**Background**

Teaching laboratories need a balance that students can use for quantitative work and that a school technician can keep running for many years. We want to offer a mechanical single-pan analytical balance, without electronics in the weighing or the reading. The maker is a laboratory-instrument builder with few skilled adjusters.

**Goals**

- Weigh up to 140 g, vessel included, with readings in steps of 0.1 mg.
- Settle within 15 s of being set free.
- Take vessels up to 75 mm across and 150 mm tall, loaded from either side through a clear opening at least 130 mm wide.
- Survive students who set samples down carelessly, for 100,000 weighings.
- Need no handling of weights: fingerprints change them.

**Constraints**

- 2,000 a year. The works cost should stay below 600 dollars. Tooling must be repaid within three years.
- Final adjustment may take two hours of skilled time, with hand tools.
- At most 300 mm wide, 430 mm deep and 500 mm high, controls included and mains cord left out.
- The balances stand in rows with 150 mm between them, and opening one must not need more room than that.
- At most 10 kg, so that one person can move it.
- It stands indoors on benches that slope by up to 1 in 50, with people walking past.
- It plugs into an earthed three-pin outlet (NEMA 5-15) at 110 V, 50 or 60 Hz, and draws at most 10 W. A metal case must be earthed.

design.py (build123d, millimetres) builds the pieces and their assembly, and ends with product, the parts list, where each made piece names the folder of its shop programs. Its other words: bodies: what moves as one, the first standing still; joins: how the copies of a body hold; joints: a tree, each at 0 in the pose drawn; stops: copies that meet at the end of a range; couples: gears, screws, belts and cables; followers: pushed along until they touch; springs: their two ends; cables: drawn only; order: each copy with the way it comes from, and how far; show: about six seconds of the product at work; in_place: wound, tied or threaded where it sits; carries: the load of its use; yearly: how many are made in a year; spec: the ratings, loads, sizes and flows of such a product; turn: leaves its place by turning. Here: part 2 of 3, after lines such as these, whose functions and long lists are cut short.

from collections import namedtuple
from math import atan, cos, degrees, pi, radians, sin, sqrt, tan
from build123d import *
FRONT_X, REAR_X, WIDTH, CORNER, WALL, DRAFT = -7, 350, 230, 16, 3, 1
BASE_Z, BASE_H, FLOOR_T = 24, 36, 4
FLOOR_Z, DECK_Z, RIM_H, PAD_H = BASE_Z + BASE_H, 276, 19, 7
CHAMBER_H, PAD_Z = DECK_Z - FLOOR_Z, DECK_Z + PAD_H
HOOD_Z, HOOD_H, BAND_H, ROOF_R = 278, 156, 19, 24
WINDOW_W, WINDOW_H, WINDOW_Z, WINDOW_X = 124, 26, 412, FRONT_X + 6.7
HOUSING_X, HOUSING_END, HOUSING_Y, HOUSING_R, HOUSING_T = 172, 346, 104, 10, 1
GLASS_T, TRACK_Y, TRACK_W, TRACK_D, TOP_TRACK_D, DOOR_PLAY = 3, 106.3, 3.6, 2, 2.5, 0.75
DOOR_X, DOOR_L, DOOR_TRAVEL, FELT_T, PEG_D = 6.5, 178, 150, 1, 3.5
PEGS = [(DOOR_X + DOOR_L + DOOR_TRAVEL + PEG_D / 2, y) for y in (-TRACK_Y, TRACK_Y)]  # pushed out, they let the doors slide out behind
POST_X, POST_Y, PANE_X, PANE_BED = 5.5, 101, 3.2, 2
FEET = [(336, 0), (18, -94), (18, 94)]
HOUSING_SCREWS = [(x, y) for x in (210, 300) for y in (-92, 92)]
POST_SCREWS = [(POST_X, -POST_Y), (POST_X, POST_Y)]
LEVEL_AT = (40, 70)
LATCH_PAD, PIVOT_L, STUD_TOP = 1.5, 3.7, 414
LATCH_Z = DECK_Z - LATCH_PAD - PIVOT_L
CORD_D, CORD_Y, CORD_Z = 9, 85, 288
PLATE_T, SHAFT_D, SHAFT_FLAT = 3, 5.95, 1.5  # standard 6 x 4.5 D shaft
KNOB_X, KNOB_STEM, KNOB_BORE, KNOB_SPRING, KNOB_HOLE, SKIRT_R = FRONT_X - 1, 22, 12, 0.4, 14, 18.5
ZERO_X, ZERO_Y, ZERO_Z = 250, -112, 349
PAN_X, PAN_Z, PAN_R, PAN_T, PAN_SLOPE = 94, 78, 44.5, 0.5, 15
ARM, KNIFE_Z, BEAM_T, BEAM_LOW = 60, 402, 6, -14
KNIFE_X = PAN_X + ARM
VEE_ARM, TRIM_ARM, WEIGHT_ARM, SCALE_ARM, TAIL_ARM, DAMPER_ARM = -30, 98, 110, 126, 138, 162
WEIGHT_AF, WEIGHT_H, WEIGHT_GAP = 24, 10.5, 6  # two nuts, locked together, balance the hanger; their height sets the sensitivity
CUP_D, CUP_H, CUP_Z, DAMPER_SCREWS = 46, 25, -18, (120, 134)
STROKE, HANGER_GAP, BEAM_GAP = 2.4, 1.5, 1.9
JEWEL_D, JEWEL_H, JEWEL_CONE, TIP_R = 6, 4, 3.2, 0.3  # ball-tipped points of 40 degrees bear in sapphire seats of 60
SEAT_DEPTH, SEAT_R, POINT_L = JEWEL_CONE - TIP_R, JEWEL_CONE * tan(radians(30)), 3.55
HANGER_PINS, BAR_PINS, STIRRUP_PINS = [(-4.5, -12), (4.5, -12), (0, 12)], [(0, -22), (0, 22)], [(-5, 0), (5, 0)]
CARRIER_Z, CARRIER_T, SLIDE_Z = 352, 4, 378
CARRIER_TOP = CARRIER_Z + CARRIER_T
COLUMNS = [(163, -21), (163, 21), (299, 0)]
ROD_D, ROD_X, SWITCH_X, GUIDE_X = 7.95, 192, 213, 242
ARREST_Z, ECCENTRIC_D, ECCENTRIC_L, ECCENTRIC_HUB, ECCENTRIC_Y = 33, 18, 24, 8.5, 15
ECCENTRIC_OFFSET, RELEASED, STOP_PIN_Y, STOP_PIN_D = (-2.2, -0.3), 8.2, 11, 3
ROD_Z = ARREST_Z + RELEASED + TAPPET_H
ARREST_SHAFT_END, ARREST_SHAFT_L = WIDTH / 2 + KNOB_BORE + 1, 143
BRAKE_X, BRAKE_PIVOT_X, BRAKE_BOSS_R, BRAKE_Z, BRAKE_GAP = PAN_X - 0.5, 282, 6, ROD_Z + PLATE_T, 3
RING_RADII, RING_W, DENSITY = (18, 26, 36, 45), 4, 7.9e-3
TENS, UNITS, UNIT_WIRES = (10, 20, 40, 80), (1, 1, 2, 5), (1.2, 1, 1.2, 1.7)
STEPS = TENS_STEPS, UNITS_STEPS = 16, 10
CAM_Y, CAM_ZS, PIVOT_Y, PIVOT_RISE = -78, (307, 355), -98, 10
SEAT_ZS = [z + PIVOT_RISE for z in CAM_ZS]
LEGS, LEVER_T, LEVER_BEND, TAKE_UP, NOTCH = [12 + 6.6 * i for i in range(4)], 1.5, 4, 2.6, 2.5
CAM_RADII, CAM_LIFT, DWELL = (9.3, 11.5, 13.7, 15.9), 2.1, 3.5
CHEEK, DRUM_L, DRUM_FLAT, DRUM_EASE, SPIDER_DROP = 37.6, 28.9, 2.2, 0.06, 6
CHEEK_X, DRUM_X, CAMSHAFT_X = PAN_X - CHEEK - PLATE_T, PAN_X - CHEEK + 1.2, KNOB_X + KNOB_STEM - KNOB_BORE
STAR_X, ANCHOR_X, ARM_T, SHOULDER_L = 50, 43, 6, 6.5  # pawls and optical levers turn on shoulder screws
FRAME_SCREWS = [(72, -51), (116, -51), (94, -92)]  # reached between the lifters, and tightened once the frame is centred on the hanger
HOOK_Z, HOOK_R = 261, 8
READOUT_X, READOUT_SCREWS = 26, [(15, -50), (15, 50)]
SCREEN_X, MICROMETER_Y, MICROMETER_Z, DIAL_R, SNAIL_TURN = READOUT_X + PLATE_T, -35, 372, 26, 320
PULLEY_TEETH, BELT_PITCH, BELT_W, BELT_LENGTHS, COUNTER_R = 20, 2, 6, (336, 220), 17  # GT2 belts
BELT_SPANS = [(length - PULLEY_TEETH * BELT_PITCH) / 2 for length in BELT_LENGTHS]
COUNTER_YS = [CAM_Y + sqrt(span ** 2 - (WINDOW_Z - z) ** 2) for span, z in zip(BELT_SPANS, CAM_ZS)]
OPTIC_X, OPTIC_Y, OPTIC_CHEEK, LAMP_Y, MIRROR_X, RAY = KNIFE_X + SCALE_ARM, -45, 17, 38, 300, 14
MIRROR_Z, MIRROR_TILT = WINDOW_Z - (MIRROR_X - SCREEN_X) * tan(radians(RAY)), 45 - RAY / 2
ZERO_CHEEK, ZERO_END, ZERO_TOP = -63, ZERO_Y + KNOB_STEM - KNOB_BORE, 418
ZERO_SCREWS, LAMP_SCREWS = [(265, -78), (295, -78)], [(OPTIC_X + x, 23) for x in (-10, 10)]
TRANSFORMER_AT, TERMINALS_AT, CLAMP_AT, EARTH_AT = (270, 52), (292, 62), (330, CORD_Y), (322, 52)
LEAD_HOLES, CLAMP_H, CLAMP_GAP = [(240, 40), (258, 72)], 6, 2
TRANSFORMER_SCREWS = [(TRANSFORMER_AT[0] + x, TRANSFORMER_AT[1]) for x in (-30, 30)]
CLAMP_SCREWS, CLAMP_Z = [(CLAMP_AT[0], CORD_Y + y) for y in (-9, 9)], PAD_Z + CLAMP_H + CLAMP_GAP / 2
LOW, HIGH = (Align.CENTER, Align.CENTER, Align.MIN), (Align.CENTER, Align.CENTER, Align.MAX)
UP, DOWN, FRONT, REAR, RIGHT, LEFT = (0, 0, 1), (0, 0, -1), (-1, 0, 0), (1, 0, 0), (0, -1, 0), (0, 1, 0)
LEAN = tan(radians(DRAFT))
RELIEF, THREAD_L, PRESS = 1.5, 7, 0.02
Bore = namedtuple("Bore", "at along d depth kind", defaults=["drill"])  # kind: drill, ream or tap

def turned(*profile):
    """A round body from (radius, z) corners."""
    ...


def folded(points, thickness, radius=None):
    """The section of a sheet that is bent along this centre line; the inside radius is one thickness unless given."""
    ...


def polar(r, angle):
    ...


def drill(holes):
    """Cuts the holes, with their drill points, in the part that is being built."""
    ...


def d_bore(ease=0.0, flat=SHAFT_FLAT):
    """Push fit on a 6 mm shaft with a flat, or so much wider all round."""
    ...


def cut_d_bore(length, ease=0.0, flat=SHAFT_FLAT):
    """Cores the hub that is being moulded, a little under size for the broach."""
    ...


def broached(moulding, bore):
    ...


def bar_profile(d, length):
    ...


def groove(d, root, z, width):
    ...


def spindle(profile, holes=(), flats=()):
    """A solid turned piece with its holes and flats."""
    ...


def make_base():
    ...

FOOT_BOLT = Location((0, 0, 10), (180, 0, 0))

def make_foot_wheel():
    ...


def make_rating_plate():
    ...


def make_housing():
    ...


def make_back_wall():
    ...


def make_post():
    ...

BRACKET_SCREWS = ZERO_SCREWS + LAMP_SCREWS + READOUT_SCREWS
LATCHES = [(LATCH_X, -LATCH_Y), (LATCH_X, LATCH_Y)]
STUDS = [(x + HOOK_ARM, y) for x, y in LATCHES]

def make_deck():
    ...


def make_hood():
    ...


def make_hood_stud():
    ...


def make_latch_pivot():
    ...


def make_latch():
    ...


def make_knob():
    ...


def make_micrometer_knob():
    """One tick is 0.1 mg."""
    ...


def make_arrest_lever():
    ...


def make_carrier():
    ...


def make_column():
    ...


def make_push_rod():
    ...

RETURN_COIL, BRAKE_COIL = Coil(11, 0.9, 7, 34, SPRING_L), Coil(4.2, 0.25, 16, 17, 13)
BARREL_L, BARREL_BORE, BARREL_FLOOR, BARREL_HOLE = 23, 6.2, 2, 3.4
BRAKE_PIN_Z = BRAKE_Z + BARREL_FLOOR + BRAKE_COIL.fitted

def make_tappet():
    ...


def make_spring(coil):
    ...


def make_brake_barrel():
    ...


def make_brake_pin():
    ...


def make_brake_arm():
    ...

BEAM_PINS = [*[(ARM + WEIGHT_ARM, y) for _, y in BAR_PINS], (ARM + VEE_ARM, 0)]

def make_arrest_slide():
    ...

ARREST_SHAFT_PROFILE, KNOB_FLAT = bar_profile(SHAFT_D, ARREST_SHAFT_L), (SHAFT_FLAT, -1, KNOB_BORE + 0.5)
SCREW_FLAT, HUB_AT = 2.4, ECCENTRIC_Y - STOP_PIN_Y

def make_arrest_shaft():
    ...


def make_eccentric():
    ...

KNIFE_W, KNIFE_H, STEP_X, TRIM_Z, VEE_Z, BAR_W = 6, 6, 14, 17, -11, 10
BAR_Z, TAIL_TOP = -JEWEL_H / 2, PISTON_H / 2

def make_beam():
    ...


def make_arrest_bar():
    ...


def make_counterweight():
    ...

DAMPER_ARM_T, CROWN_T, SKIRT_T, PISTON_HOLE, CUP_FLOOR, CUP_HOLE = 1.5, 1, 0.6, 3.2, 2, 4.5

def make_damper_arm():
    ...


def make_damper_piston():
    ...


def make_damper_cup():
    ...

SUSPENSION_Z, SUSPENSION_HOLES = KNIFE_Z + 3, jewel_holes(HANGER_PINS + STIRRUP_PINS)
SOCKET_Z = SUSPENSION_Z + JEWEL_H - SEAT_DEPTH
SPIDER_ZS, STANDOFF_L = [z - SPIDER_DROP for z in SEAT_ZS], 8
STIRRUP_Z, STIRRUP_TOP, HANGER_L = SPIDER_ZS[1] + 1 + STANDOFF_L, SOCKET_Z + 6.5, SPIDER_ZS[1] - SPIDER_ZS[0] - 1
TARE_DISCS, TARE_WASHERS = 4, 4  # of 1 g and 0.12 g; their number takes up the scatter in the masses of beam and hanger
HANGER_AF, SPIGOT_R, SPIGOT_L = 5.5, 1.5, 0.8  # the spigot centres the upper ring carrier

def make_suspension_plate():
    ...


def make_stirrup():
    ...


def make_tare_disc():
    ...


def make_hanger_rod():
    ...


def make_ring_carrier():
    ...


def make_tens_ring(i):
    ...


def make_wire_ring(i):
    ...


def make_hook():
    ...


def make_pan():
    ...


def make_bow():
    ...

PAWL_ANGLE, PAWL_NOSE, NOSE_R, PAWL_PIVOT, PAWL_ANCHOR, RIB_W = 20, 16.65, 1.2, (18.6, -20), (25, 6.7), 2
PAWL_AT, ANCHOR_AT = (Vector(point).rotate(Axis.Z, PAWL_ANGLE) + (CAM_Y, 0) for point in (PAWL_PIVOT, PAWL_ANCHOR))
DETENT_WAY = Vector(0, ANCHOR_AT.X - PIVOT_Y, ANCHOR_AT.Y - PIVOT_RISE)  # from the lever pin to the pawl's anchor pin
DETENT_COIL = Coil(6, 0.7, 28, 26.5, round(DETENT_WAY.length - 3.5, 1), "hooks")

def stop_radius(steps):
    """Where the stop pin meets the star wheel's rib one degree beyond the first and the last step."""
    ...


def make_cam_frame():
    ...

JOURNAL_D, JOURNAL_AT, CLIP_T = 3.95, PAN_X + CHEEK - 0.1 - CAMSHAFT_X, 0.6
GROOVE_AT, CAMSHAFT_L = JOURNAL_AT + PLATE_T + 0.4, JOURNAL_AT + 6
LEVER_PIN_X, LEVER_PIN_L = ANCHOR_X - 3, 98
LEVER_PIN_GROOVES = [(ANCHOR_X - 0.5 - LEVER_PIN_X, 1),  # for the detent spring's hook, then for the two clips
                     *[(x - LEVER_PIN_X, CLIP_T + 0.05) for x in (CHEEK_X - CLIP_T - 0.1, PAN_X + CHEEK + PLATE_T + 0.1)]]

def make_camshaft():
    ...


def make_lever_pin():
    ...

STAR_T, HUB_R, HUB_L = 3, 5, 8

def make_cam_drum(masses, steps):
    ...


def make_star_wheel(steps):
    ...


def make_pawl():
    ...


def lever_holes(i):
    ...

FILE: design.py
def make_lever(i):
    """A hairpin that arches over its cam. Two vees and a flat finger meet the ring together, after TAKE_UP degrees."""
    r, leg, half = RING_RADII[i], LEGS[i], LEVER_T / 2
    top, bottom = -SPIDER_DROP - 15.5, -SPIDER_DROP - 20
    gap = lambda y: (y - PIVOT_Y) * tan(radians(TAKE_UP))
    outer = lambda h: -sqrt((r + h) ** 2 - (leg - half) ** 2)
    inner = lambda h: -sqrt((r - h) ** 2 - (leg + half) ** 2)
    vee, land, drop, nose = 2.5, 0.6, gap(outer(0)), CAM_RADII[i] - PIVOT_RISE + 1.5
    with BuildPart() as lever:
        with BuildSketch(Plane.XY.offset(bottom)):
            add(folded([(-leg, PIVOT_Y - 5), (-leg, r), (leg, r), (leg, PIVOT_Y - 5)], LEVER_T, LEVER_BEND))
        extrude(amount=40)
        with BuildSketch(Plane.YZ) as side:
            Polygon((PIVOT_Y - 4.5, -4.5), (PIVOT_Y + 2, -4.5), (PIVOT_Y + 8, 9), (-64, 9), (-58, 2), (-58, bottom), (r + 5, bottom),
                    (r + 5, top), (-51, top), (-51, 4), (-61, 15), (PIVOT_Y + 4, 15), (PIVOT_Y - 4.5, 5), align=None)
            fillet(side.vertices(), 2)
            with Locations((CAM_Y, (nose + 11) / 2)):
                SlotCenterToCenter(11 - nose, 3, rotation=90)
            Polygon((outer(vee) - land, top), (inner(vee) + land, top), (inner(vee) + land, vee - drop), (inner(vee), vee - drop), (inner(0), -drop),
                    (outer(0), -drop), (outer(vee), vee - drop), (outer(vee) - land, vee - drop), align=None)
        extrude(amount=leg + 2, both=True, mode=Mode.INTERSECT)
        with Locations((0, r, top)):
            Box(6, LEVER_T, 0.3 - gap(r) - top, align=LOW)
        drill(lever_holes(i))
    return lever.part


# ---------------------------------------------------------------- optics

# Lamp, condenser, heat filter, graduated plate, objective, three mirrors, the micrometer's glass, screen.
# The scale is enlarged 63 times: a division of 10 mg is 1.9 mm on the screen.
# The first two mirrors stand on posts that are turned, with the lamp lit and the hood off, to bring the scale onto the index.
# The zero knob tilts the third, by 90 mg to either side. The first hangs on the objective's bracket, where a hand on that knob can't tilt it.
AXIS_H = KNIFE_Z - CARRIER_TOP
MIRROR_W, MIRROR_T, MIRROR_POST_W, MIRROR_POST_L = 24, 2, 10, 30
POST_BACK = (MIRROR_T + MIRROR_POST_W / 2) / sqrt(2)
LEDGE_W, LEDGE_X, LEDGE_Z = 12, -3, 418
LEDGE_Y = OPTIC_Y - LEDGE_X - 2 * POST_BACK
OPTICS_HOLES = [Bore((0, OPTIC_CHEEK + 2, AXIS_H), RIGHT, 8, 3), Bore((0, -OPTIC_CHEEK - 2, AXIS_H), LEFT, 12, 3.5, "tap")]


def make_optics_bracket():
    side, top, ledge = OPTIC_CHEEK + 1, AXIS_H + 11, LEDGE_Z + 1 - CARRIER_TOP
    with BuildPart() as bracket:
        with BuildSketch(Plane.YZ):
            add(folded([(side, top), (side, 1), (-side, 1), (-side, top)], 2))
        extrude(amount=9, both=True)
        with BuildSketch(Plane.YZ.offset(LEDGE_X)):  # ledge of the first mirror; the objective is turned from behind it
            add(folded([(-side, top), (-side, ledge), (LEDGE_Y - LEDGE_W / 2, ledge)], 2))
        extrude(amount=LEDGE_W / 2, both=True)
        with Locations((LEDGE_X, LEDGE_Y)):
            Hole(4.5 / 2)
        with Locations((0, -8), (0, 8)):
            Hole(3.4 / 2)
        drill(OPTICS_HOLES)
    return bracket.part


def make_lamp_bracket():
    """Stands on the deck, so that the lamp's heat stays out of the carrier."""
    mid, axis = PLATE_T / 2, KNIFE_Z - PAD_Z
    with BuildPart() as bracket:
        with BuildSketch(Plane.YZ):
            add(folded([(LAMP_Y - 22, mid), (LAMP_Y - mid, mid), (LAMP_Y - mid, axis + 14)], PLATE_T))
        extrude(amount=16, both=True)
        with Locations(*[(x - OPTIC_X, y) for x, y in LAMP_SCREWS]):
            Hole(4.5 / 2)
        with Locations(Plane((0, LAMP_Y, axis), z_dir=LEFT)):
            Hole(12.2 / 2)
    return bracket.part


TUBE_L, TUBE_BORE, TUBE_FLOOR, TUBE_MOUTH = 42, 14, 2, 8
HOLDER_AT = 27  # the condenser then images the filament in the objective
TUBE_PROFILE = [(5.3, -9), (6, -8.3), (6, -1.5), (5.3, -1.5), (5.3, 0), (10, 0), (10, TUBE_L)]
TUBE_HOLES = [Bore((0, 10, TUBE_L - 5), RIGHT, 3, 4.5, "tap")]


def make_lamp_tube():
    with BuildPart() as tube:
        add(spindle(TUBE_PROFILE, TUBE_HOLES))
        with Locations((0, 0, TUBE_L)):
            CounterBoreHole(TUBE_MOUTH / 2, TUBE_BORE / 2, TUBE_L - TUBE_FLOOR)
    return tube.part


# Both fine knobs turn a snail between stops, and a lever lies on it by its weight.
COLLAR_L, SNAIL_T, LUG_W, LUG_R, LUG_ANGLE = 3.5, 3, 4, 10.2, 270 + (360 - SNAIL_TURN) / 2
ZERO_RISE, MICROMETER_RISE = (12, 15.5), (19.6, 12)  # from the axis to the lever, at the two stops
ZERO_COLLAR, MICROMETER_COLLAR, CLIP_BACK = ZERO_CHEEK - ZERO_END, SCREEN_X - CAMSHAFT_X, PLATE_T + 0.6 + 1.6 + 0.7


def control_profile(collar):
    ends, r, tail = bar_profile(SHAFT_D, collar + COLLAR_L + HUB_L), SHAFT_D / 2, collar + COLLAR_L
    return [*ends[:2], *groove(SHAFT_D, 5, collar - CLIP_BACK, 0.75), (r, collar), (6, collar), (6, tail), (r, tail), *ends[2:]]


def control_flats(collar):
    return [KNOB_FLAT, (SHAFT_FLAT, collar + COLLAR_L, collar + COLLAR_L + HUB_L + 1)]


def make_control_shaft(collar):
    return spindle(control_profile(collar), flats=control_flats(collar))


def snail_moulding(first, last):
    """An involute, which moves a flat follower evenly. The lever touches only its crest, at z = 0."""
    pitch = (last - first) / radians(SNAIL_TURN)
    with BuildPart() as snail:
        for z, relief in ((0, 0), (SNAIL_T, 0.8)):
            with BuildSketch(Plane.XY.offset(z)):
                with BuildLine():
                    angles = [SNAIL_TURN / 2 + n / 14 * (SNAIL_TURN / 2 + 2 - relief) for n in range(-14, 15)]
                    rim = [Vector(pitch, first + pitch * radians(a) - relief).rotate(Axis.Z, -a) for a in angles]
                    low, high = sorted((rim[0], rim[-1]), key=abs)
                    Spline(*rim)
                    Polyline(rim[-1], high.normalized() * (abs(low) - 1), rim[0])
                make_face()
        loft(ruled=True)
        Cone(HUB_R + 0.2, HUB_R, HUB_L, align=LOW)
        with Locations(Rot(0, 0, LUG_ANGLE) * Pos(LUG_R - 0.8, 0)):  # stop lug
            Box(3, LUG_W, 3, align=HIGH)
        cut_d_bore(HUB_L)
    return snail.part


def make_snail(rise):
    return broached(snail_moulding(*rise), d_bore())


MIRROR_POST_HOLES = [Bore((0, 0, 0), UP, 4, 10, "tap")]
MIRROR_PIVOT = Vector(MIRROR_X, MIRROR_Z) + polar(9, MIRROR_TILT - 90)
ZERO_HOLES = [Bore((ZERO_X, ZERO_CHEEK, ZERO_Z - PAD_Z), RIGHT, 6, 4, "ream"),
              Bore((ZERO_X, ZERO_CHEEK, ZERO_Z - LUG_R - PAD_Z), RIGHT, STOP_PIN_D - PRESS, 4, "ream"),
              Bore((MIRROR_PIVOT.X, ZERO_CHEEK, MIRROR_PIVOT.Y - PAD_Z), RIGHT, 3, 4, "tap")]
LEVER_HOLES = [Bore((0, 0, 0), UP, 4, ARM_T + 1, "ream")]


def make_mirror_post():
    with BuildPart() as post:
        Box(MIRROR_POST_W, MIRROR_POST_W, MIRROR_POST_L, align=LOW)
        drill(MIRROR_POST_HOLES)
    return post.part


def make_zero_bracket():
    mid, cheek = PLATE_T / 2, ZERO_CHEEK - PLATE_T / 2
    with BuildPart() as bracket:
        with BuildSketch(Plane.YZ.offset(ZERO_X - 10)):
            add(folded([(cheek - 21, mid), (cheek, mid), (cheek, ZERO_TOP - PAD_Z)], PLATE_T))
        extrude(amount=75)
        with Locations(*ZERO_SCREWS, Plane((MIRROR_X + POST_BACK, cheek, KNIFE_Z + POST_BACK - PAD_Z), z_dir=LEFT)):
            Hole(4.5 / 2)
        drill(ZERO_HOLES)
    return bracket.part


def make_mirror_lever():
    """The origin is its pivot; the third mirror is cemented on the slanted edge, and the pad lies on the zero snail."""
    pad = Vector(ZERO_X, ZERO_Z + sum(ZERO_RISE) / 2) - MIRROR_PIVOT
    seat = [Vector(x, 9 - MIRROR_T).rotate(Axis.Z, MIRROR_TILT) for x in (12, -13)]
    with BuildPart() as lever:
        with BuildSketch():
            Polygon((7, -6), (9, 10), *seat, pad + (18, 10), pad + (-3, 10), pad + (-3, 0), pad + (3, 0), pad + (3, 3.5), pad + (14, 3.5),
                    (-21, -8), align=None)
        extrude(amount=ARM_T)
        drill(LEVER_HOLES)
    return lever.part


# ---------------------------------------------------------------- readout

# The micrometer tilts a glass 9.8 degrees each way. That shifts the scale by one division, to bring a line into the index's fork.
GLASS_ARM, GLASS_BLOCK, GLASS_WEB = 22, (16, 24, 18), MICROMETER_Y + SHOULDER_L / 2
GLASS_X, GLASS_Z = SCREEN_X + COLLAR_L + GLASS_ARM, MICROMETER_Z + sum(MICROMETER_RISE) / 2
GLASS_TILT = degrees(atan((MICROMETER_RISE[0] - MICROMETER_RISE[1]) / 2 / GLASS_ARM))
GLASS_SCREWS = [(-19, 399), (-19, 421)]
READOUT_HOLES = [Bore((READOUT_X, MICROMETER_Y, MICROMETER_Z - PAD_Z), REAR, 6, 4, "ream"),
                 Bore((READOUT_X, MICROMETER_Y, MICROMETER_Z - LUG_R - PAD_Z), REAR, STOP_PIN_D - PRESS, 4, "ream"),
                 *[Bore((READOUT_X, y, z - PAD_Z), REAR, 3, 4, "tap") for y, z in GLASS_SCREWS + [(y, WINDOW_Z) for y in COUNTER_YS]]]
GLASS_HOLES = [Bore((GLASS_X - SCREEN_X, GLASS_WEB, GLASS_Z), LEFT, 3, 4, "tap")]


def make_readout_plate():
    mid = PLATE_T / 2
    with BuildPart() as plate:
        with BuildSketch(Plane.XZ):
            add(folded([(8, mid), (READOUT_X + mid, mid), (READOUT_X + mid, WINDOW_Z + 17 - PAD_Z)], PLATE_T))
        extrude(amount=57, both=True)
        with BuildSketch(Plane.YZ.offset(READOUT_X)), Locations((OPTIC_Y, WINDOW_Z - PAD_Z)):  # the screen covers this opening
            RectangleRounded(14, 22, 1)
        extrude(amount=PLATE_T, mode=Mode.SUBTRACT)
        with Locations(*READOUT_SCREWS):
            Hole(4.5 / 2)
        drill(READOUT_HOLES)
    return plate.part


def make_glass_bracket():
    mid, pivot, low, high = PLATE_T / 2, GLASS_X - SCREEN_X, GLASS_SCREWS[0][1] - 5, GLASS_SCREWS[1][1] + 5
    with BuildPart() as bracket:
        with BuildSketch(Plane.XY.offset(GLASS_Z - 6)):
            add(folded([(mid, -13), (mid, GLASS_WEB + mid), (pivot + 6, GLASS_WEB + mid)], PLATE_T))
        extrude(amount=50)
        with BuildSketch(Plane.XZ):  # clear of the snail
            Polygon((0, low), (10, low), (pivot - 6, GLASS_Z - 6), (pivot + 6, GLASS_Z - 6), (pivot + 6, low + 6), (10, high), (0, high), align=None)
        extrude(amount=40, mode=Mode.INTERSECT)
        with Locations(*[Plane((0, y, z), z_dir=FRONT) for y, z in GLASS_SCREWS]):
            Hole(3.4 / 2)
        drill(GLASS_HOLES)
    return bracket.part


def make_glass_lever():
    """The edge that lies on the snail points at the pivot, so the lever's tangent is even with the dial."""
    with BuildPart() as lever:
        with BuildSketch():
            Polygon((-GLASS_ARM - 2, 0), (-7, 0), (-5, -5), (5, -5), (5, 6), (-3, 29), (-14, 32), (-GLASS_ARM - 2, 4), align=None)
        extrude(amount=ARM_T)
        drill(LEVER_HOLES)
    return lever.part


PULLEY_R, PULLEY_L, DRIVE_L, FLANGE_R, FLANGE_T, COUNTER_L = 6.11, SHOULDER_L - 0.2, 8.5, 8, 1.5, 20
COUNTER_ZERO = {TENS_STEPS: 0, UNITS_STEPS: 180}  # each wheel is read where it meets the other


def pulley_section():
    with BuildSketch() as pulley:
        Circle(PULLEY_R)
        with PolarLocations(PULLEY_R - 0.15, PULLEY_TEETH):
            Circle(0.6, mode=Mode.SUBTRACT)
    return pulley.sketch


def pulley_moulding():
    with BuildPart() as pulley:
        Cylinder(FLANGE_R, FLANGE_T, align=LOW)
        extrude(pulley_section(), amount=DRIVE_L)
        cut_d_bore(DRIVE_L)
    return pulley.part


def make_drive_pulley():
    return broached(pulley_moulding(), d_bore())


def make_counter(steps):
    """A numeral wheel on its own pulley. The long tick is zero; the numerals are printed."""
    with BuildPart() as wheel:
        add(turned((0, PULLEY_L), (7, PULLEY_L), (7.2, COUNTER_L), (COUNTER_R, COUNTER_L), (COUNTER_R, COUNTER_L + 2), (0, COUNTER_L + 2)))
        extrude(pulley_section(), amount=PULLEY_L)
        add(turned((0, 0), (2.1, 0), (2.1, PULLEY_L), (3.8, PULLEY_L), (4.4, COUNTER_L + 2), (0, COUNTER_L + 2)), mode=Mode.SUBTRACT)
        with BuildSketch(Plane.XY.offset(COUNTER_L + 2)):
            with PolarLocations(COUNTER_R, steps, start_angle=COUNTER_ZERO[steps]):
                Rectangle(5, 0.8)
            with Locations(polar(COUNTER_R, COUNTER_ZERO[steps])):
                Rectangle(16, 0.8)
        extrude(amount=-0.3, mode=Mode.SUBTRACT)
    return wheel.part


# ---------------------------------------------------------------- bought parts

def make_sleeve(outer, bore, length):
    return turned((bore / 2, 0), (outer / 2, 0), (outer / 2, length), (bore / 2, length))


def make_block(length, width, height):
    with BuildPart() as block:
        Box(length, width, height, align=LOW)
    return block.part


def make_stud(d, length):
    return turned((0, -length), (d / 2 - 0.4, -length), (d / 2, 0.4 - length), (d / 2, 0), (0, 0))


def make_cap_screw(d, length):
    with BuildPart() as screw:
        add(make_stud(d, length))
        Cylinder((1.5 * d + 1) / 2, d, align=LOW)
        with BuildSketch(Plane.XY.offset(d)):
            RegularPolygon((d / 2 + 1) / 2, 6, major_radius=False)
        extrude(amount=-d / 2, mode=Mode.SUBTRACT)
    return screw.part


def make_round_screw(length, r, rim, height):
    """M4, with a button or pan head."""
    with BuildPart() as screw:
        add(make_stud(4, length))
        add(turned((0, 0), (r, 0), (r, rim), (r - 0.8, (rim + height) / 2 + 0.2), (r / 2, height), (0, height)))
        add(Pos(0, 0, height - 1.3) * make_nut(0, 2.5, 2), mode=Mode.SUBTRACT)
    return screw.part


def make_nut(d, across, height):
    with BuildPart() as nut:
        with BuildSketch():
            RegularPolygon(across / 2, 6, major_radius=False)
        extrude(amount=height)
        if d:
            Hole(d / 2)
    return nut.part

def make_hex_bolt(d, length):
    with BuildPart() as bolt:
        add(make_stud(d, length))
        add(make_nut(0, *{5: (8, 3.5), 6: (10, 4)}[d]))
    return bolt.part


def make_point(*shank):
    """A point with a ball tip at the origin, on a 3 mm shank that goes on through these (radius, z) corners."""
    flank = Vector(0, -TIP_R) + polar(TIP_R, 20)
    with BuildPart() as pin:
        with BuildSketch(Plane.XZ):
            with BuildLine():
                RadiusArc((0, 0), flank, TIP_R)
                Polyline(flank, (1.5, -POINT_L), *shank, (0, shank[-1][1]), (0, 0))
            make_face()
        revolve(axis=Axis.Z)
    return pin.part


def make_jewel():
    return turned((0, JEWEL_CONE), (SEAT_R, 0), (JEWEL_D / 2, 0), (JEWEL_D / 2, JEWEL_H), (0, JEWEL_H))


def make_vee_jewel():
    with BuildPart() as jewel:
        Box(JEWEL_D, JEWEL_D, JEWEL_H, align=LOW)
        with BuildSketch(Plane.YZ):
            Polygon((-SEAT_R, 0), (SEAT_R, 0), (0, JEWEL_CONE), align=None)
        extrude(amount=JEWEL_D, both=True, mode=Mode.SUBTRACT)
    return jewel.part


def make_shoulder_screw():
    with BuildPart() as screw:
        add(make_stud(3, 4))
        add(turned((0, 0), (1.985, 0), (1.985, SHOULDER_L), (3.5, SHOULDER_L), (3.5, SHOULDER_L + 3), (0, SHOULDER_L + 3)))
        add(Pos(0, 0, SHOULDER_L + 1) * make_nut(0, 2, 2), mode=Mode.SUBTRACT)
    return screw.part


def make_standoff():
    with BuildPart() as standoff:
        add(make_nut(0, HANGER_AF, STANDOFF_L))
        Cylinder(1.5, 6, align=LOW, mode=Mode.SUBTRACT)
        with Locations((0, 0, STANDOFF_L)):
            Cylinder(1.5, 6, align=LOW)
    return standoff.part


def make_belt(span):
    with BuildPart() as belt:
        with BuildSketch(), Locations((span / 2, 0)):
            SlotCenterToCenter(span, 2 * PULLEY_R + 1.3)
            SlotCenterToCenter(span, 2 * PULLEY_R, mode=Mode.SUBTRACT)
        extrude(amount=BELT_W)
    return belt.part


def make_e_clip(groove, outer, thickness):
    with BuildPart() as clip:
        add(make_sleeve(outer, groove, thickness))
        Box(outer, 0.84 * groove, 2, align=(Align.MIN, Align.CENTER, Align.CENTER), mode=Mode.SUBTRACT)
    return clip.part


def make_knob_spring():
    with BuildPart() as sleeve:
        extrude(d_bore(KNOB_SPRING), amount=KNOB_BORE)
        extrude(d_bore(0.02), amount=KNOB_BORE, mode=Mode.SUBTRACT)
    return sleeve.part


def make_knife():
    with BuildPart() as knife:
        with BuildSketch(Plane.XZ):
            Polygon((0, 0), (KNIFE_W / 2, 3), (KNIFE_W / 2, KNIFE_H), (-KNIFE_W / 2, KNIFE_H), (-KNIFE_W / 2, 3), align=None)
        extrude(amount=5.5, both=True)
    return knife.part


DOOR_H = CHAMBER_H + TRACK_D + TOP_TRACK_D - DOOR_PLAY


def make_door():
    with BuildPart() as door:
        Box(DOOR_L, GLASS_T, DOOR_H)
        with Locations((28 - DOOR_L / 2, -GLASS_T / 2 - 49, 0)):  # finger hollow, ground 1 deep
            Sphere(50, mode=Mode.SUBTRACT)
    return door.part


def make_bulb():
    with BuildPart() as bulb:  # BA9s cap
        Cylinder(4.6, 10, align=HIGH)
        Cylinder(5, 14, align=LOW)
        fillet(bulb.edges().sort_by(Axis.Z)[-1], 4.5)
        with Locations(Plane((0, 0, -5), z_dir=REAR)):
            Cylinder(0.75, 11)
    return bulb.part


def make_lamp_holder():
    with BuildPart() as holder:
        Cylinder(TUBE_BORE / 2 - 0.05, 18, align=HIGH)
        Hole(4.65, 10)
        with Locations(Rot(0, 0, 40)):  # bayonet slots
            Box(11.4, 2, 5.8, align=HIGH, mode=Mode.SUBTRACT)
        with BuildSketch(Plane.XY.offset(-5.8)):
            with PolarLocations(0, 2):
                Polygon((0, -0.8), (5.7, -0.8), polar(5.9, 20), polar(5.9, 40), (0, 0), align=None)
        extrude(amount=1.6, mode=Mode.SUBTRACT)
        with Locations((-4, 0, -18), (4, 0, -18)):
            Box(0.8, 3, 5, align=HIGH)
    return holder.part


def make_switch():
    with BuildPart() as switch:
        Box(16, 16, 20, align=HIGH)
        add(make_sleeve(10, 5, 18))
        with Locations((-4, 0, -20), (4, 0, -20)):
            Box(3, 3, 5, align=HIGH)
    return switch.part


def make_transformer():
    with BuildPart() as transformer:
        Box(70, 20, 1.5, align=LOW)
        Box(48, 20, 42, align=LOW)
        with Locations((0, 0, 8)):
            Box(30, 42, 26, align=LOW)
        with Locations((-30, 0), (30, 0)):
            Hole(4.5 / 2)
    return transformer.part


def make_terminal_block():
    with BuildPart() as block:
        Box(14, 38, 3, align=LOW)
        Box(18, 22, 14, align=LOW)
        with Locations((0, -15), (0, 15)):
            Hole(3.4 / 2)
        with Locations((0, 0, 14)), GridLocations(9, 10, 2, 2):
            Hole(2, 3)
    return block.part


def make_cord_clamp():
    """One of two halves; its ribs bite 0.8 into the sheath, and the gap is left for the screws to close."""
    with BuildPart() as clamp:
        Box(12, 26, CLAMP_H, align=LOW)
        with Locations(Plane((0, 0, CLAMP_Z - PAD_Z), z_dir=REAR)):
            Cylinder(CORD_D / 2 - 0.8, 12, mode=Mode.SUBTRACT)
            with Locations((0, 0, -5), (0, 0, 0), (0, 0, 5)):
                Cylinder(CORD_D / 2, 3.5, mode=Mode.SUBTRACT)
        with Locations((0, -9), (0, 9)):
            Hole(3.4 / 2)
    return clamp.part


def make_grommet():
    with BuildPart() as grommet:
        with BuildSketch(Plane.YZ):
            Trapezoid(15, 14, 87, rotation=180)
            Circle(CORD_D / 2, mode=Mode.SUBTRACT)
        extrude(amount=-5)
    return grommet.part


def make_plug():
    with BuildPart() as plug:
        add(turned((0, -34), (9, -34), (9, -22), (19.5, -22), (19.5, 0), (0, 0)))
        fillet(plug.edges().filter_by(GeomType.CIRCLE).group_by(SortBy.RADIUS)[-1].sort_by(Axis.Z)[0], 8)
        fillet(plug.edges().group_by(Axis.Z)[0], 2.5)
        with PolarLocations(23, 8):
            Cylinder(4, 16, align=HIGH, mode=Mode.SUBTRACT)
    return plug.part


def make_plug_clamp():
    with BuildPart() as clamp:
        with BuildSketch():
            Circle(10.5)
            RectangleRounded(5, 36, 2)
            Circle(9, mode=Mode.SUBTRACT)
        extrude(amount=8)
        with Locations(*[Plane((0, y, 4), z_dir=REAR) for y in (-14, 14)]):
            Cylinder(1.8, 16)
    return clamp.part


def make_plug_blade():
    with BuildPart() as blade:  # NEMA 5-15
        Box(1.5, 6.35, 16, align=LOW)
        with Locations(Plane((0, 0, 12), z_dir=REAR)):
            Hole(1.5)
    return blade.part


def axial(x, y, z, along):
    """Lays a piece's z along a level direction, with its y upward."""
    return Plane((x, y, z), x_dir=Vector(UP).cross(Vector(along)), z_dir=along).location


def hung(x, y, z):
    return Location((x, y, z), (180, 0, 0))


PLUG = axial(416, 195, 19.5, (0.4, 0.92, 0))
CAMSHAFTS = [axial(CAMSHAFT_X, CAM_Y, z, REAR) for z in CAM_ZS]
ZERO_SHAFT, MICROMETER_SHAFT = axial(ZERO_X, ZERO_END, ZERO_Z, LEFT), axial(CAMSHAFT_X, MICROMETER_Y, MICROMETER_Z, REAR)
ZERO_SET = Rot(0, 0, SNAIL_TURN / 2)
ARREST_SHAFT = axial(ROD_X, ARREST_SHAFT_END, ARREST_Z, RIGHT) * Rot(0, 0, 180)
ARM_PLAY = (SHOULDER_L - ARM_T) / 2
GLASS_LEVER = axial(GLASS_X, GLASS_WEB - ARM_PLAY, GLASS_Z, RIGHT) * Rot(0, 0, -GLASS_TILT)
PAWLS = [axial(CHEEK_X - ARM_PLAY - ARM_T, CAM_Y, z, REAR) * Rot(0, 0, PAWL_ANGLE) for z in CAM_ZS]
DETENTS = [axial(ANCHOR_X, PIVOT_Y, z, DETENT_WAY) * Pos(0, 0, 2) for z in SEAT_ZS]

if __name__ == "__main__":
    wheel, post, door, latch, pivot, stud = make_foot_wheel(), make_post(), make_door(), make_latch(), make_latch_pivot(), make_hood_stud()
    column, camshaft, lever_pin, ring_carrier, weight = make_column(), make_camshaft(), make_lever_pin(), make_ring_carrier(), make_counterweight()
    knob, pawl, pulley, mirror_post, jewel, shoulder_screw = make_knob(), make_pawl(), make_drive_pulley(), make_mirror_post(), make_jewel(), make_shoulder_screw()
    levers = [make_lever(i) for i in range(4)]
    m3x6, m3x8, m3x12, m4x8, m4x10, m4x16 = (make_cap_screw(*size) for size in ((3, 6), (3, 8), (3, 12), (4, 8), (4, 10), (4, 16)))
    nut, point, knife, flat = make_nut(3, 5.5, 2.4), make_point((1.5, -30)), make_knife(), make_block(8, 12, 3)
    mirror_glass, stop_pin, clip = make_block(MIRROR_W, MIRROR_W, MIRROR_T), make_sleeve(STOP_PIN_D, 0, 6), make_e_clip(3.2, 7, CLIP_T)
    stirrup_pin = make_point((2.25, -POINT_L), (2.25, -4.5), (1.53, -4.5), (1.53, -6.4))
    anchor = spindle([(1.5, 0), *groove(3, 2, 3.35, 1), (1.5, 14)])
    lead_grommet = turned((3, -1.5), (6.5, -1.5), (6.5, 0), (5, 0), (5, FLOOR_T), (5.7, FLOOR_T), (5, FLOOR_T + 2), (3, FLOOR_T + 2))
    clips = [shaft * Pos(0, 0, collar - CLIP_BACK) for shaft, collar in ((ZERO_SHAFT, ZERO_COLLAR), (MICROMETER_SHAFT, MICROMETER_COLLAR))]
    clinch = turned((2, -0.9), (2.7, -0.9), (2.7, 0), (3.95, 0), (3.95, 2), (2, 2))
    trim_nut = turned((1.5, 0), (3, 0), (3, 3.9), (6, 3.9), (6, 6.9), (1.5, 6.9))
    beam = Pos(KNIFE_X, 0, KNIFE_Z)
    trims = [beam * axial(STEP_X + 3, 0, TRIM_Z, REAR), beam * Pos(TRIM_ARM, 0, 11)]  # zero and sensitivity
    under_floor, on_deck, slide_top = FLOOR_Z - FLOOR_T, DECK_Z + FLOOR_T, SLIDE_Z + PLATE_T
    case_seats = [hung(x, y, under_floor) for x, y in HOUSING_SCREWS] + [Pos(x, y, on_deck) for x, y in HOUSING_SCREWS]
    column_seats, carrier_seats = [hung(x, y, DECK_Z) for x, y in COLUMNS], [Pos(x, y, CARRIER_TOP) for x, y in COLUMNS]
    mirror_posts = [hung(OPTIC_X + LEDGE_X, LEDGE_Y, LEDGE_Z), axial(MIRROR_X + POST_BACK, ZERO_CHEEK, KNIFE_Z + POST_BACK, LEFT)]
    belts = [Plane((READOUT_X - 0.25, CAM_Y, z), x_dir=(0, y - CAM_Y, WINDOW_Z - z), z_dir=FRONT) * make_belt(span)
             for z, y, span in zip(CAM_ZS, COUNTER_YS, BELT_SPANS)]
    toothed, on_washer = make_sleeve(8, 4.3, 0.5), Pos(0, 0, 0.5)  # the teeth carry the earth through the paint
    assembly = Compound(children=[
        Pos(0, 0, BASE_Z) * make_base(),  # Base-1
        *[Pos(x, y, 0) * wheel for x, y in FEET],  # Foot wheel
        *[Pos(x, y, 0) * FOOT_BOLT * make_hex_bolt(6, 35) for x, y in FEET],  # Foot bolt
        axial(REAR_X - 16.5 * LEAN, 0, BASE_Z + 16.5, (1, 0, LEAN)) * make_rating_plate(),  # Rating plate-1
        Pos(*LEVEL_AT, FLOOR_Z - 0.6) * make_sleeve(15, 0, 8),  # Spirit level-1
        Pos(0, 0, FLOOR_Z) * make_housing(),  # Housing-1
        Pos(HOUSING_X, 0, FLOOR_Z) * make_back_wall(),  # Back wall-1
        *[Pos(x, y, FLOOR_Z + HOUSING_T) * clinch for x, y in HOUSING_SCREWS],  # Clinch nut
        *[hung(x, y, DECK_Z - HOUSING_T) * clinch for x, y in HOUSING_SCREWS],  # Clinch nut
        *[seat * toothed for seat in (*case_seats, *column_seats, *carrier_seats, Pos(*EARTH_AT, PAD_Z + 1))],  # Toothed washer
        *[seat * on_washer * m4x10 for seat in case_seats],  # Case screw
        hung(POST_X, -POST_Y, DECK_Z) * post,  # Post-1
        Pos(POST_X, POST_Y, FLOOR_Z) * post,  # Post-2
        *[hung(x, y, under_floor) * m3x12 for x, y in POST_SCREWS],  # Post screw
        *[Pos(x, y, on_deck) * m3x12 for x, y in POST_SCREWS],  # Post screw
        Pos(PANE_X, 0, FLOOR_Z + PANE_BED) * make_block(GLASS_T, 2 * POST_Y - 8, CHAMBER_H - 2 * PANE_BED),  # Front pane-1
        *[Pos(PANE_X, 0, z) * make_block(GLASS_T, 2 * POST_Y - 12, PANE_BED) for z in (FLOOR_Z, DECK_Z - PANE_BED)],  # Glazing strip
        Pos(DOOR_X + DOOR_L / 2, -TRACK_Y, FLOOR_Z - TRACK_D + DOOR_H / 2) * door,  # Door-1
        hung(DOOR_X + DOOR_L / 2, TRACK_Y, FLOOR_Z - TRACK_D + DOOR_H / 2) * door,  # Door-2
        *[Pos(DOOR_X - FELT_T / 2, y, FLOOR_Z) * make_block(FELT_T, 3.2, CHAMBER_H) for y in (-TRACK_Y, TRACK_Y)],  # Felt strip
        *[hung(x, y, FLOOR_Z) * make_sleeve(PEG_D, 0, 6) for x, y in PEGS],  # Door peg
        Pos(0, 0, DECK_Z) * make_deck(),  # Deck-1
        Pos(0, 0, HOOD_Z) * make_hood(),  # Hood-1
        axial(WINDOW_X, 0, WINDOW_Z, FRONT) * make_block(WINDOW_W + 6, WINDOW_H + 6, 1.5),  # Window pane-1
        *[hung(x, y, STUD_TOP) * make_sleeve(5, 4, -8) for x, y in STUDS],  # Insert
        *[Pos(x, y, LATCH_Z) * stud for x, y in STUDS],  # Hood stud
        Pos(*LATCHES[0], LATCH_Z) * latch,  # Latch-1
        hung(*LATCHES[1], LATCH_Z + PLATE_T) * latch,  # Latch-2
        *[Pos(x, y, LATCH_Z) * pivot for x, y in LATCHES],  # Latch pivot
        *[Pos(x, y, LATCH_Z + PLATE_T + 0.05) * make_sleeve(12, 6.4, 0.5) for x, y in LATCHES],  # Wave washer
        axial(ZERO_X, ZERO_Y, ZERO_Z, RIGHT) * ZERO_SET.inverse() * knob,  # Zero knob-1
        axial(KNOB_X, CAM_Y, CAM_ZS[0], FRONT) * knob,  # Tens knob-1
        axial(KNOB_X, CAM_Y, CAM_ZS[1], FRONT) * knob,  # Units knob-1
        axial(KNOB_X, MICROMETER_Y, MICROMETER_Z, FRONT) * make_micrometer_knob(),  # Micrometer knob-1
        *[place * make_knob_spring() for place in (*CAMSHAFTS, ZERO_SHAFT * ZERO_SET, ARREST_SHAFT, MICROMETER_SHAFT)],  # Knob spring

        *[Pos(x, y, PAD_Z) * column for x, y in COLUMNS],  # Column
        *[seat * on_washer * m4x16 for seat in column_seats],  # Column screw
        Pos(KNIFE_X, 0, CARRIER_Z) * make_carrier(),  # Carrier-1
        *[seat * on_washer * m4x10 for seat in carrier_seats],  # Carrier screw
        Pos(KNIFE_X, 0, KNIFE_Z - 3) * flat,  # Bearing flat-1
        ARREST_SHAFT * make_arrest_shaft(),  # Arrest shaft-1
        axial(ROD_X, ARREST_SHAFT_END - KNOB_BORE, ARREST_Z, LEFT) * Rot(0, 0, 180) * make_arrest_lever(),  # Arrest lever-1
        axial(ROD_X, ECCENTRIC_Y, ARREST_Z, RIGHT) * make_eccentric(),  # Eccentric-1
        hung(ROD_X, STOP_PIN_Y, ARREST_Z - SCREW_FLAT - 6) * make_stud(4, 6),  # Eccentric screw-1
        axial(ROD_X + 3.1, STOP_PIN_Y, ARREST_Z, REAR) * make_sleeve(STOP_PIN_D, 0, 14),  # Cross pin-1
        *[axial(ROD_X, y, ARREST_Z, way) * make_sleeve(12, 6.4, 0.6) for y, way in ((ECCENTRIC_Y, LEFT), (ECCENTRIC_Y - ECCENTRIC_L, RIGHT))],  # Shaft spring
        Pos(ROD_X, 0, ROD_Z) * make_push_rod(),  # Push rod-1
        Pos(ROD_X, 0, ROD_Z) * make_tappet(),  # Tappet-1
        Pos(ROD_X, 0, BRAKE_Z) * make_spring(RETURN_COIL),  # Return spring-1
        Pos(BRAKE_X, 0, ROD_Z) * make_brake_arm(),  # Brake arm-1
        Pos(BRAKE_PIVOT_X, 0, BRAKE_Z - PIVOT_L) * pivot,  # Latch pivot-3
        Pos(BRAKE_X, 0, BRAKE_Z) * make_brake_barrel(),  # Brake barrel-1
        Pos(BRAKE_X, 0, BRAKE_Z + BARREL_FLOOR) * make_spring(BRAKE_COIL),  # Brake spring-1
        Pos(BRAKE_X, 0, BRAKE_PIN_Z) * make_brake_pin(),  # Brake pin-1
        hung(BRAKE_X, 0, ROD_Z) * make_cap_screw(3, 25),  # Brake screw-1
        Pos(ROD_X, 0, slide_top) * make_hex_bolt(5, 12),  # Rod bolt-1
        Pos(PAN_X, 0, SLIDE_Z) * make_arrest_slide(),  # Arrest slide-1
        Pos(GUIDE_X, 0, CARRIER_Z) * make_sleeve(4, 0, 32),  # Guide pin-1
        *[Pos(PAN_X + x, y, SUSPENSION_Z + SEAT_DEPTH - HANGER_GAP) * point for x, y in HANGER_PINS],  # Suspension pin

        *[beam * Pos(WEIGHT_ARM, y, BAR_Z + SEAT_DEPTH - BEAM_GAP) * point for _, y in BAR_PINS],  # Beam pin
        beam * Pos(VEE_ARM, 0, VEE_Z - JEWEL_H + SEAT_DEPTH - BEAM_GAP) * make_point((1.5, -12)),  # Front pin-1
        *[Pos(PAN_X + x, y, slide_top) * nut for x, y in HANGER_PINS + BEAM_PINS],  # Lock nut

        beam * make_beam(),  # Beam-1
        beam * knife,  # Knife-1
        beam * hung(-ARM, 0, 0) * knife,  # Knife-2
        beam * Pos(WEIGHT_ARM, 0, BAR_Z) * make_arrest_bar(),  # Arrest bar-1
        *[beam * Pos(WEIGHT_ARM, y, BAR_Z) * jewel for _, y in BAR_PINS],  # Jewel
        beam * Pos(VEE_ARM, 0, VEE_Z - JEWEL_H) * make_vee_jewel(),  # Vee jewel-1
        beam * Pos(WEIGHT_ARM, 0, BAR_Z + JEWEL_H) * make_round_screw(40, 4, 1.8, 3.1),  # Weight stud-1
        *[beam * Pos(WEIGHT_ARM, 0, BEAM_LOW - WEIGHT_GAP - n * WEIGHT_H) * Rot(0, 0, 30) * weight for n in (1, 2)],  # Counterweight
        beam * axial(STEP_X + 14, 0, TRIM_Z, REAR) * make_stud(3, 20),  # Trim stud-1
        beam * Pos(TRIM_ARM, 0, 22) * make_stud(3, 20),  # Trim stud-2
        *[place * trim_nut for place in trims],  # Trim nut
        *[place * Pos(0, 0, 6.9) * make_nut(3, 5.5, 1.5) for place in trims],  # Jam nut
        beam * axial(SCALE_ARM, -BEAM_T / 2, 0, RIGHT) * make_sleeve(13, 0, 1),  # Graduated plate-1
        beam * Pos(0, 0, TAIL_TOP) * make_damper_arm(),  # Damper arm-1
        *[beam * Pos(x, 0, TAIL_TOP + DAMPER_ARM_T) * m3x6 for x in (*DAMPER_SCREWS, DAMPER_ARM)],  # Damper screw
        beam * hung(DAMPER_ARM, 0, TAIL_TOP) * make_damper_piston(),  # Damper piston-1
        beam * hung(DAMPER_ARM, 0, TAIL_TOP - CROWN_T) * nut,  # Piston nut-1
        beam * Pos(DAMPER_ARM, 0, CUP_Z) * make_damper_cup(),  # Damper cup-1
        beam * Pos(DAMPER_ARM, 0, CUP_Z + CUP_FLOOR) * m4x8,  # Cup screw-1

        Pos(PAN_X, 0, KNIFE_Z) * flat,  # Bearing flat-2
        Pos(PAN_X, 0, SUSPENSION_Z) * make_suspension_plate(),  # Suspension plate-1
        *[Pos(PAN_X + x, y, SUSPENSION_Z) * jewel for x, y in HANGER_PINS],  # Jewel
        *[hung(PAN_X + x, y, SUSPENSION_Z + JEWEL_H) * jewel for x, y in STIRRUP_PINS],  # Jewel
        Pos(PAN_X, 0, STIRRUP_Z) * make_stirrup(),  # Stirrup-1
        *[hung(PAN_X + x, y, SOCKET_Z) * stirrup_pin for x, y in STIRRUP_PINS],  # Stirrup pin
        Pos(PAN_X, 0, STIRRUP_TOP - 2) * make_sleeve(3, 0, 18),  # Tare stud-1
        *[Pos(PAN_X, 0, STIRRUP_TOP + n) * make_tare_disc() for n in range(TARE_DISCS)],  # Tare disc
        *[Pos(PAN_X, 0, STIRRUP_TOP + TARE_DISCS + n / 2) * make_sleeve(7, 3.2, 0.5) for n in range(TARE_WASHERS)],  # Tare washer
        Pos(PAN_X, 0, STIRRUP_TOP + TARE_DISCS + TARE_WASHERS / 2) * nut,  # Tare nut-1
        *[Pos(PAN_X, 0, z) * nut for z in (SPIDER_ZS[0] - 2.4, STIRRUP_Z + 2)],  # Hanger nut
        *[Pos(PAN_X, 0, z) * ring_carrier for z in SPIDER_ZS],  # Ring carrier
        Pos(PAN_X, 0, SPIDER_ZS[0] + 1) * make_hanger_rod(),  # Hanger rod-1
        Pos(PAN_X, 0, SPIDER_ZS[1] + 1) * make_standoff(),  # Standoff-1
        Pos(PAN_X, 0, HOOK_Z) * make_hook(),  # Hook-1
        Pos(PAN_X, 0, PAN_Z) * make_bow(),  # Bow-1
        Pos(PAN_X, 0, PAN_Z) * make_pan(),  # Pan-1
        Pos(PAN_X, 0, SEAT_ZS[0]) * make_tens_ring(0),  # Ring 10 g-1
        Pos(PAN_X, 0, SEAT_ZS[0]) * make_tens_ring(1),  # Ring 20 g-1
        Pos(PAN_X, 0, SEAT_ZS[0]) * make_tens_ring(2),  # Ring 40 g-1
        Pos(PAN_X, 0, SEAT_ZS[0]) * make_tens_ring(3),  # Ring 80 g-1
        Pos(PAN_X, 0, SEAT_ZS[1]) * make_wire_ring(0),  # Inner ring 1 g-1
        Pos(PAN_X, 0, SEAT_ZS[1]) * make_wire_ring(1),  # Outer ring 1 g-1
        Pos(PAN_X, 0, SEAT_ZS[1]) * make_wire_ring(2),  # Ring 2 g-1
        Pos(PAN_X, 0, SEAT_ZS[1]) * make_wire_ring(3),  # Ring 5 g-1

        Pos(PAN_X, 0, PAD_Z) * make_cam_frame(),  # Cam frame-1
        *[Pos(x, y, PAD_Z + PLATE_T) * make_round_screw(10, 3.8, 0.5, 2.2) for x, y in FRAME_SCREWS],  # Frame screw
        *[Pos(x, y, PAD_Z + PLATE_T) * m4x10 for x, y in BRACKET_SCREWS],  # Bracket screw
        *[place * camshaft for place in CAMSHAFTS],  # Camshaft
        *[place * Pos(0, 0, GROOVE_AT) * clip for place in CAMSHAFTS],  # Camshaft clip
        axial(DRUM_X, CAM_Y, CAM_ZS[0], REAR) * make_cam_drum(TENS, TENS_STEPS),  # Tens drum-1
        axial(DRUM_X, CAM_Y, CAM_ZS[1], REAR) * make_cam_drum(UNITS, UNITS_STEPS),  # Units drum-1
        *[axial(DRUM_X + DRUM_L, CAM_Y, z, REAR) * make_sleeve(10, 6.2, 45) for z in CAM_ZS],  # Drum spacer
        axial(STAR_X, CAM_Y, CAM_ZS[0], FRONT) * make_star_wheel(TENS_STEPS),  # Tens star-1
        axial(STAR_X, CAM_Y, CAM_ZS[1], FRONT) * make_star_wheel(UNITS_STEPS),  # Units star-1
        *[axial(CHEEK_X + PLATE_T, CAM_Y, z - stop_radius(steps), FRONT) * stop_pin for z, steps in zip(CAM_ZS, STEPS)],  # Stop pin
        *[place * pawl for place in PAWLS],  # Pawl
        *[axial(CHEEK_X, PAWL_AT.X, z + PAWL_AT.Y, FRONT) * shoulder_screw for z in CAM_ZS],  # Pivot screw
        *[place * Pos(*PAWL_ANCHOR, ARM_T - 14) * anchor for place in PAWLS],  # Anchor pin
        *[place * make_spring(DETENT_COIL) for place in DETENTS],  # Detent spring
        *[axial(LEVER_PIN_X, PIVOT_Y, z, REAR) * lever_pin for z in SEAT_ZS],  # Lever pin
        *[axial(LEVER_PIN_X + at, PIVOT_Y, z, REAR) * clip for z in SEAT_ZS for at, _ in LEVER_PIN_GROOVES[1:]],  # Pin clip
        *[axial(PAN_X + s * (leg + 0.8), PIVOT_Y, z, (s, 0, 0)) * make_sleeve(7, 4.2, 5) for z in SEAT_ZS for leg in LEGS for s in (-1, 1)],  # Lever spacer
        *[Pos(PAN_X, 0, z) * levers[0] for z in SEAT_ZS],  # Lifter A
        *[Pos(PAN_X, 0, z) * levers[1] for z in SEAT_ZS],  # Lifter B
        *[Pos(PAN_X, 0, z) * levers[2] for z in SEAT_ZS],  # Lifter C
        *[Pos(PAN_X, 0, z) * levers[3] for z in SEAT_ZS],  # Lifter D

        Pos(OPTIC_X, 0, CARRIER_TOP) * make_optics_bracket(),  # Optics bracket-1
        *[Pos(OPTIC_X, y, CARRIER_TOP + 2) * m3x6 for y in (-8, 8)],  # Optics screw
        axial(OPTIC_X, OPTIC_CHEEK + 2, KNIFE_Z, LEFT) * make_block(16, 16, 2),  # Heat filter-1
        Pos(OPTIC_X, 0, PAD_Z) * make_lamp_bracket(),  # Lamp bracket-1
        axial(OPTIC_X, LAMP_Y, KNIFE_Z, LEFT) * make_lamp_tube(),  # Lamp tube-1
        axial(OPTIC_X, LAMP_Y - PLATE_T, KNIFE_Z, RIGHT) * make_nut(12, 18, 6),  # Tube nut-1
        axial(OPTIC_X, LAMP_Y + TUBE_FLOOR, KNIFE_Z, LEFT) * make_sleeve(13.8, 0, 4),  # Condenser-1
        axial(OPTIC_X, LAMP_Y + HOLDER_AT, KNIFE_Z, RIGHT) * make_bulb(),  # Bulb-1
        axial(OPTIC_X, LAMP_Y + HOLDER_AT, KNIFE_Z, RIGHT) * make_lamp_holder(),  # Lamp holder-1
        Pos(OPTIC_X, LAMP_Y + TUBE_L - 5, KNIFE_Z + TUBE_BORE / 2 + 3.95) * make_stud(3, 4),  # Set screw-1
        axial(OPTIC_X, -9, KNIFE_Z, RIGHT) * spindle([(6, 0), (6, 14), (7, 14), (7, 18)]),  # Objective-1
        axial(OPTIC_X, -OPTIC_CHEEK, KNIFE_Z, LEFT) * make_nut(12, 15, 2.5),  # Focus nut-1
        axial(OPTIC_X, OPTIC_Y, KNIFE_Z, (-1, -1, 0)) * mirror_glass,  # Mirror-1
        axial(MIRROR_X, OPTIC_Y, KNIFE_Z, (1, 0, 1)) * mirror_glass,  # Mirror-2
        Location((MIRROR_X, ZERO_CHEEK + ARM_PLAY + MIRROR_W / 2, MIRROR_Z), (0, 180 - MIRROR_TILT, 0)) * mirror_glass,  # Mirror-3
        *[place * Rot(0, 0, 45) * mirror_post for place in mirror_posts],  # Mirror post
        *[place * hung(0, 0, -t) * m4x10 for place, t in zip(mirror_posts, (2, PLATE_T))],  # Mirror screw
        Pos(0, 0, PAD_Z) * make_zero_bracket(),  # Zero bracket-1
        axial(MIRROR_PIVOT.X, ZERO_CHEEK + ARM_PLAY + ARM_T, MIRROR_PIVOT.Y, RIGHT) * make_mirror_lever(),  # Mirror lever-1
        axial(MIRROR_PIVOT.X, ZERO_CHEEK, MIRROR_PIVOT.Y, LEFT) * shoulder_screw,  # Pivot screw-3
        ZERO_SHAFT * ZERO_SET * make_control_shaft(ZERO_COLLAR),  # Zero shaft-1
        ZERO_SHAFT * ZERO_SET * Pos(0, 0, ZERO_COLLAR + COLLAR_L) * make_snail(ZERO_RISE),  # Zero snail-1
        ZERO_SHAFT * Pos(0, -LUG_R, ZERO_COLLAR - PLATE_T) * stop_pin,  # Stop pin-3
        *[place * make_e_clip(5, 11, 0.7) for place in clips],  # E clip
        *[place * Pos(0, 0, 0.7) * make_sleeve(12, 6.4, 1.6) for place in clips],  # Washer
        *[place * Pos(0, 0, 2.3) * make_sleeve(12, 6.4, 0.6) for place in clips],  # Friction spring

        Pos(0, 0, PAD_Z) * make_readout_plate(),  # Readout plate-1
        axial(SCREEN_X, OPTIC_Y, WINDOW_Z, REAR) * make_block(24, 30, 1.5),  # Screen-1
        MICROMETER_SHAFT * make_control_shaft(MICROMETER_COLLAR),  # Micrometer shaft-1
        MICROMETER_SHAFT * Pos(0, 0, MICROMETER_COLLAR + COLLAR_L) * make_snail(MICROMETER_RISE),  # Micrometer snail-1
        MICROMETER_SHAFT * Pos(0, -LUG_R, MICROMETER_COLLAR - PLATE_T) * stop_pin,  # Stop pin-4
        Pos(SCREEN_X, 0, 0) * make_glass_bracket(),  # Glass bracket-1
        *[axial(SCREEN_X + PLATE_T, y, z, REAR) * m3x6 for y, z in GLASS_SCREWS],  # Readout screw
        GLASS_LEVER * make_glass_lever(),  # Glass lever-1
        GLASS_LEVER * Pos(-11, 20.5, ARM_T) * Rot(0, 0, -RAY) * make_block(*GLASS_BLOCK),  # Micrometer glass-1
        axial(GLASS_X, GLASS_WEB, GLASS_Z, RIGHT) * shoulder_screw,  # Pivot screw-4
        axial(READOUT_X - 0.1, COUNTER_YS[0], WINDOW_Z, FRONT) * make_counter(TENS_STEPS),  # Tens counter-1
        axial(READOUT_X - 0.1, COUNTER_YS[1], WINDOW_Z, FRONT) * make_counter(UNITS_STEPS),  # Units counter-1
        *[axial(READOUT_X, y, WINDOW_Z, FRONT) * shoulder_screw for y in COUNTER_YS],  # Pivot screw
        *[axial(READOUT_X + FLANGE_T, CAM_Y, z, FRONT) * pulley for z in CAM_ZS],  # Drive pulley
        belts[0],  # Tens belt-1
        belts[1],  # Units belt-1

        Pos(SWITCH_X, 0, CARRIER_Z) * make_switch(),  # Switch-1
        Pos(SWITCH_X, 0, SLIDE_Z) * make_stud(4.9, 18),  # Switch plunger-1
        Pos(SWITCH_X, 0, CARRIER_TOP) * make_nut(10, 16, 5),  # Switch nut-1
        Pos(*TRANSFORMER_AT, FLOOR_Z) * make_transformer(),  # Transformer-1
        *[Pos(x, y, FLOOR_Z + 1.5) * m4x8 for x, y in TRANSFORMER_SCREWS],  # Transformer screw
        *[Pos(x, y, DECK_Z) * lead_grommet for x, y in LEAD_HOLES],  # Lead grommet
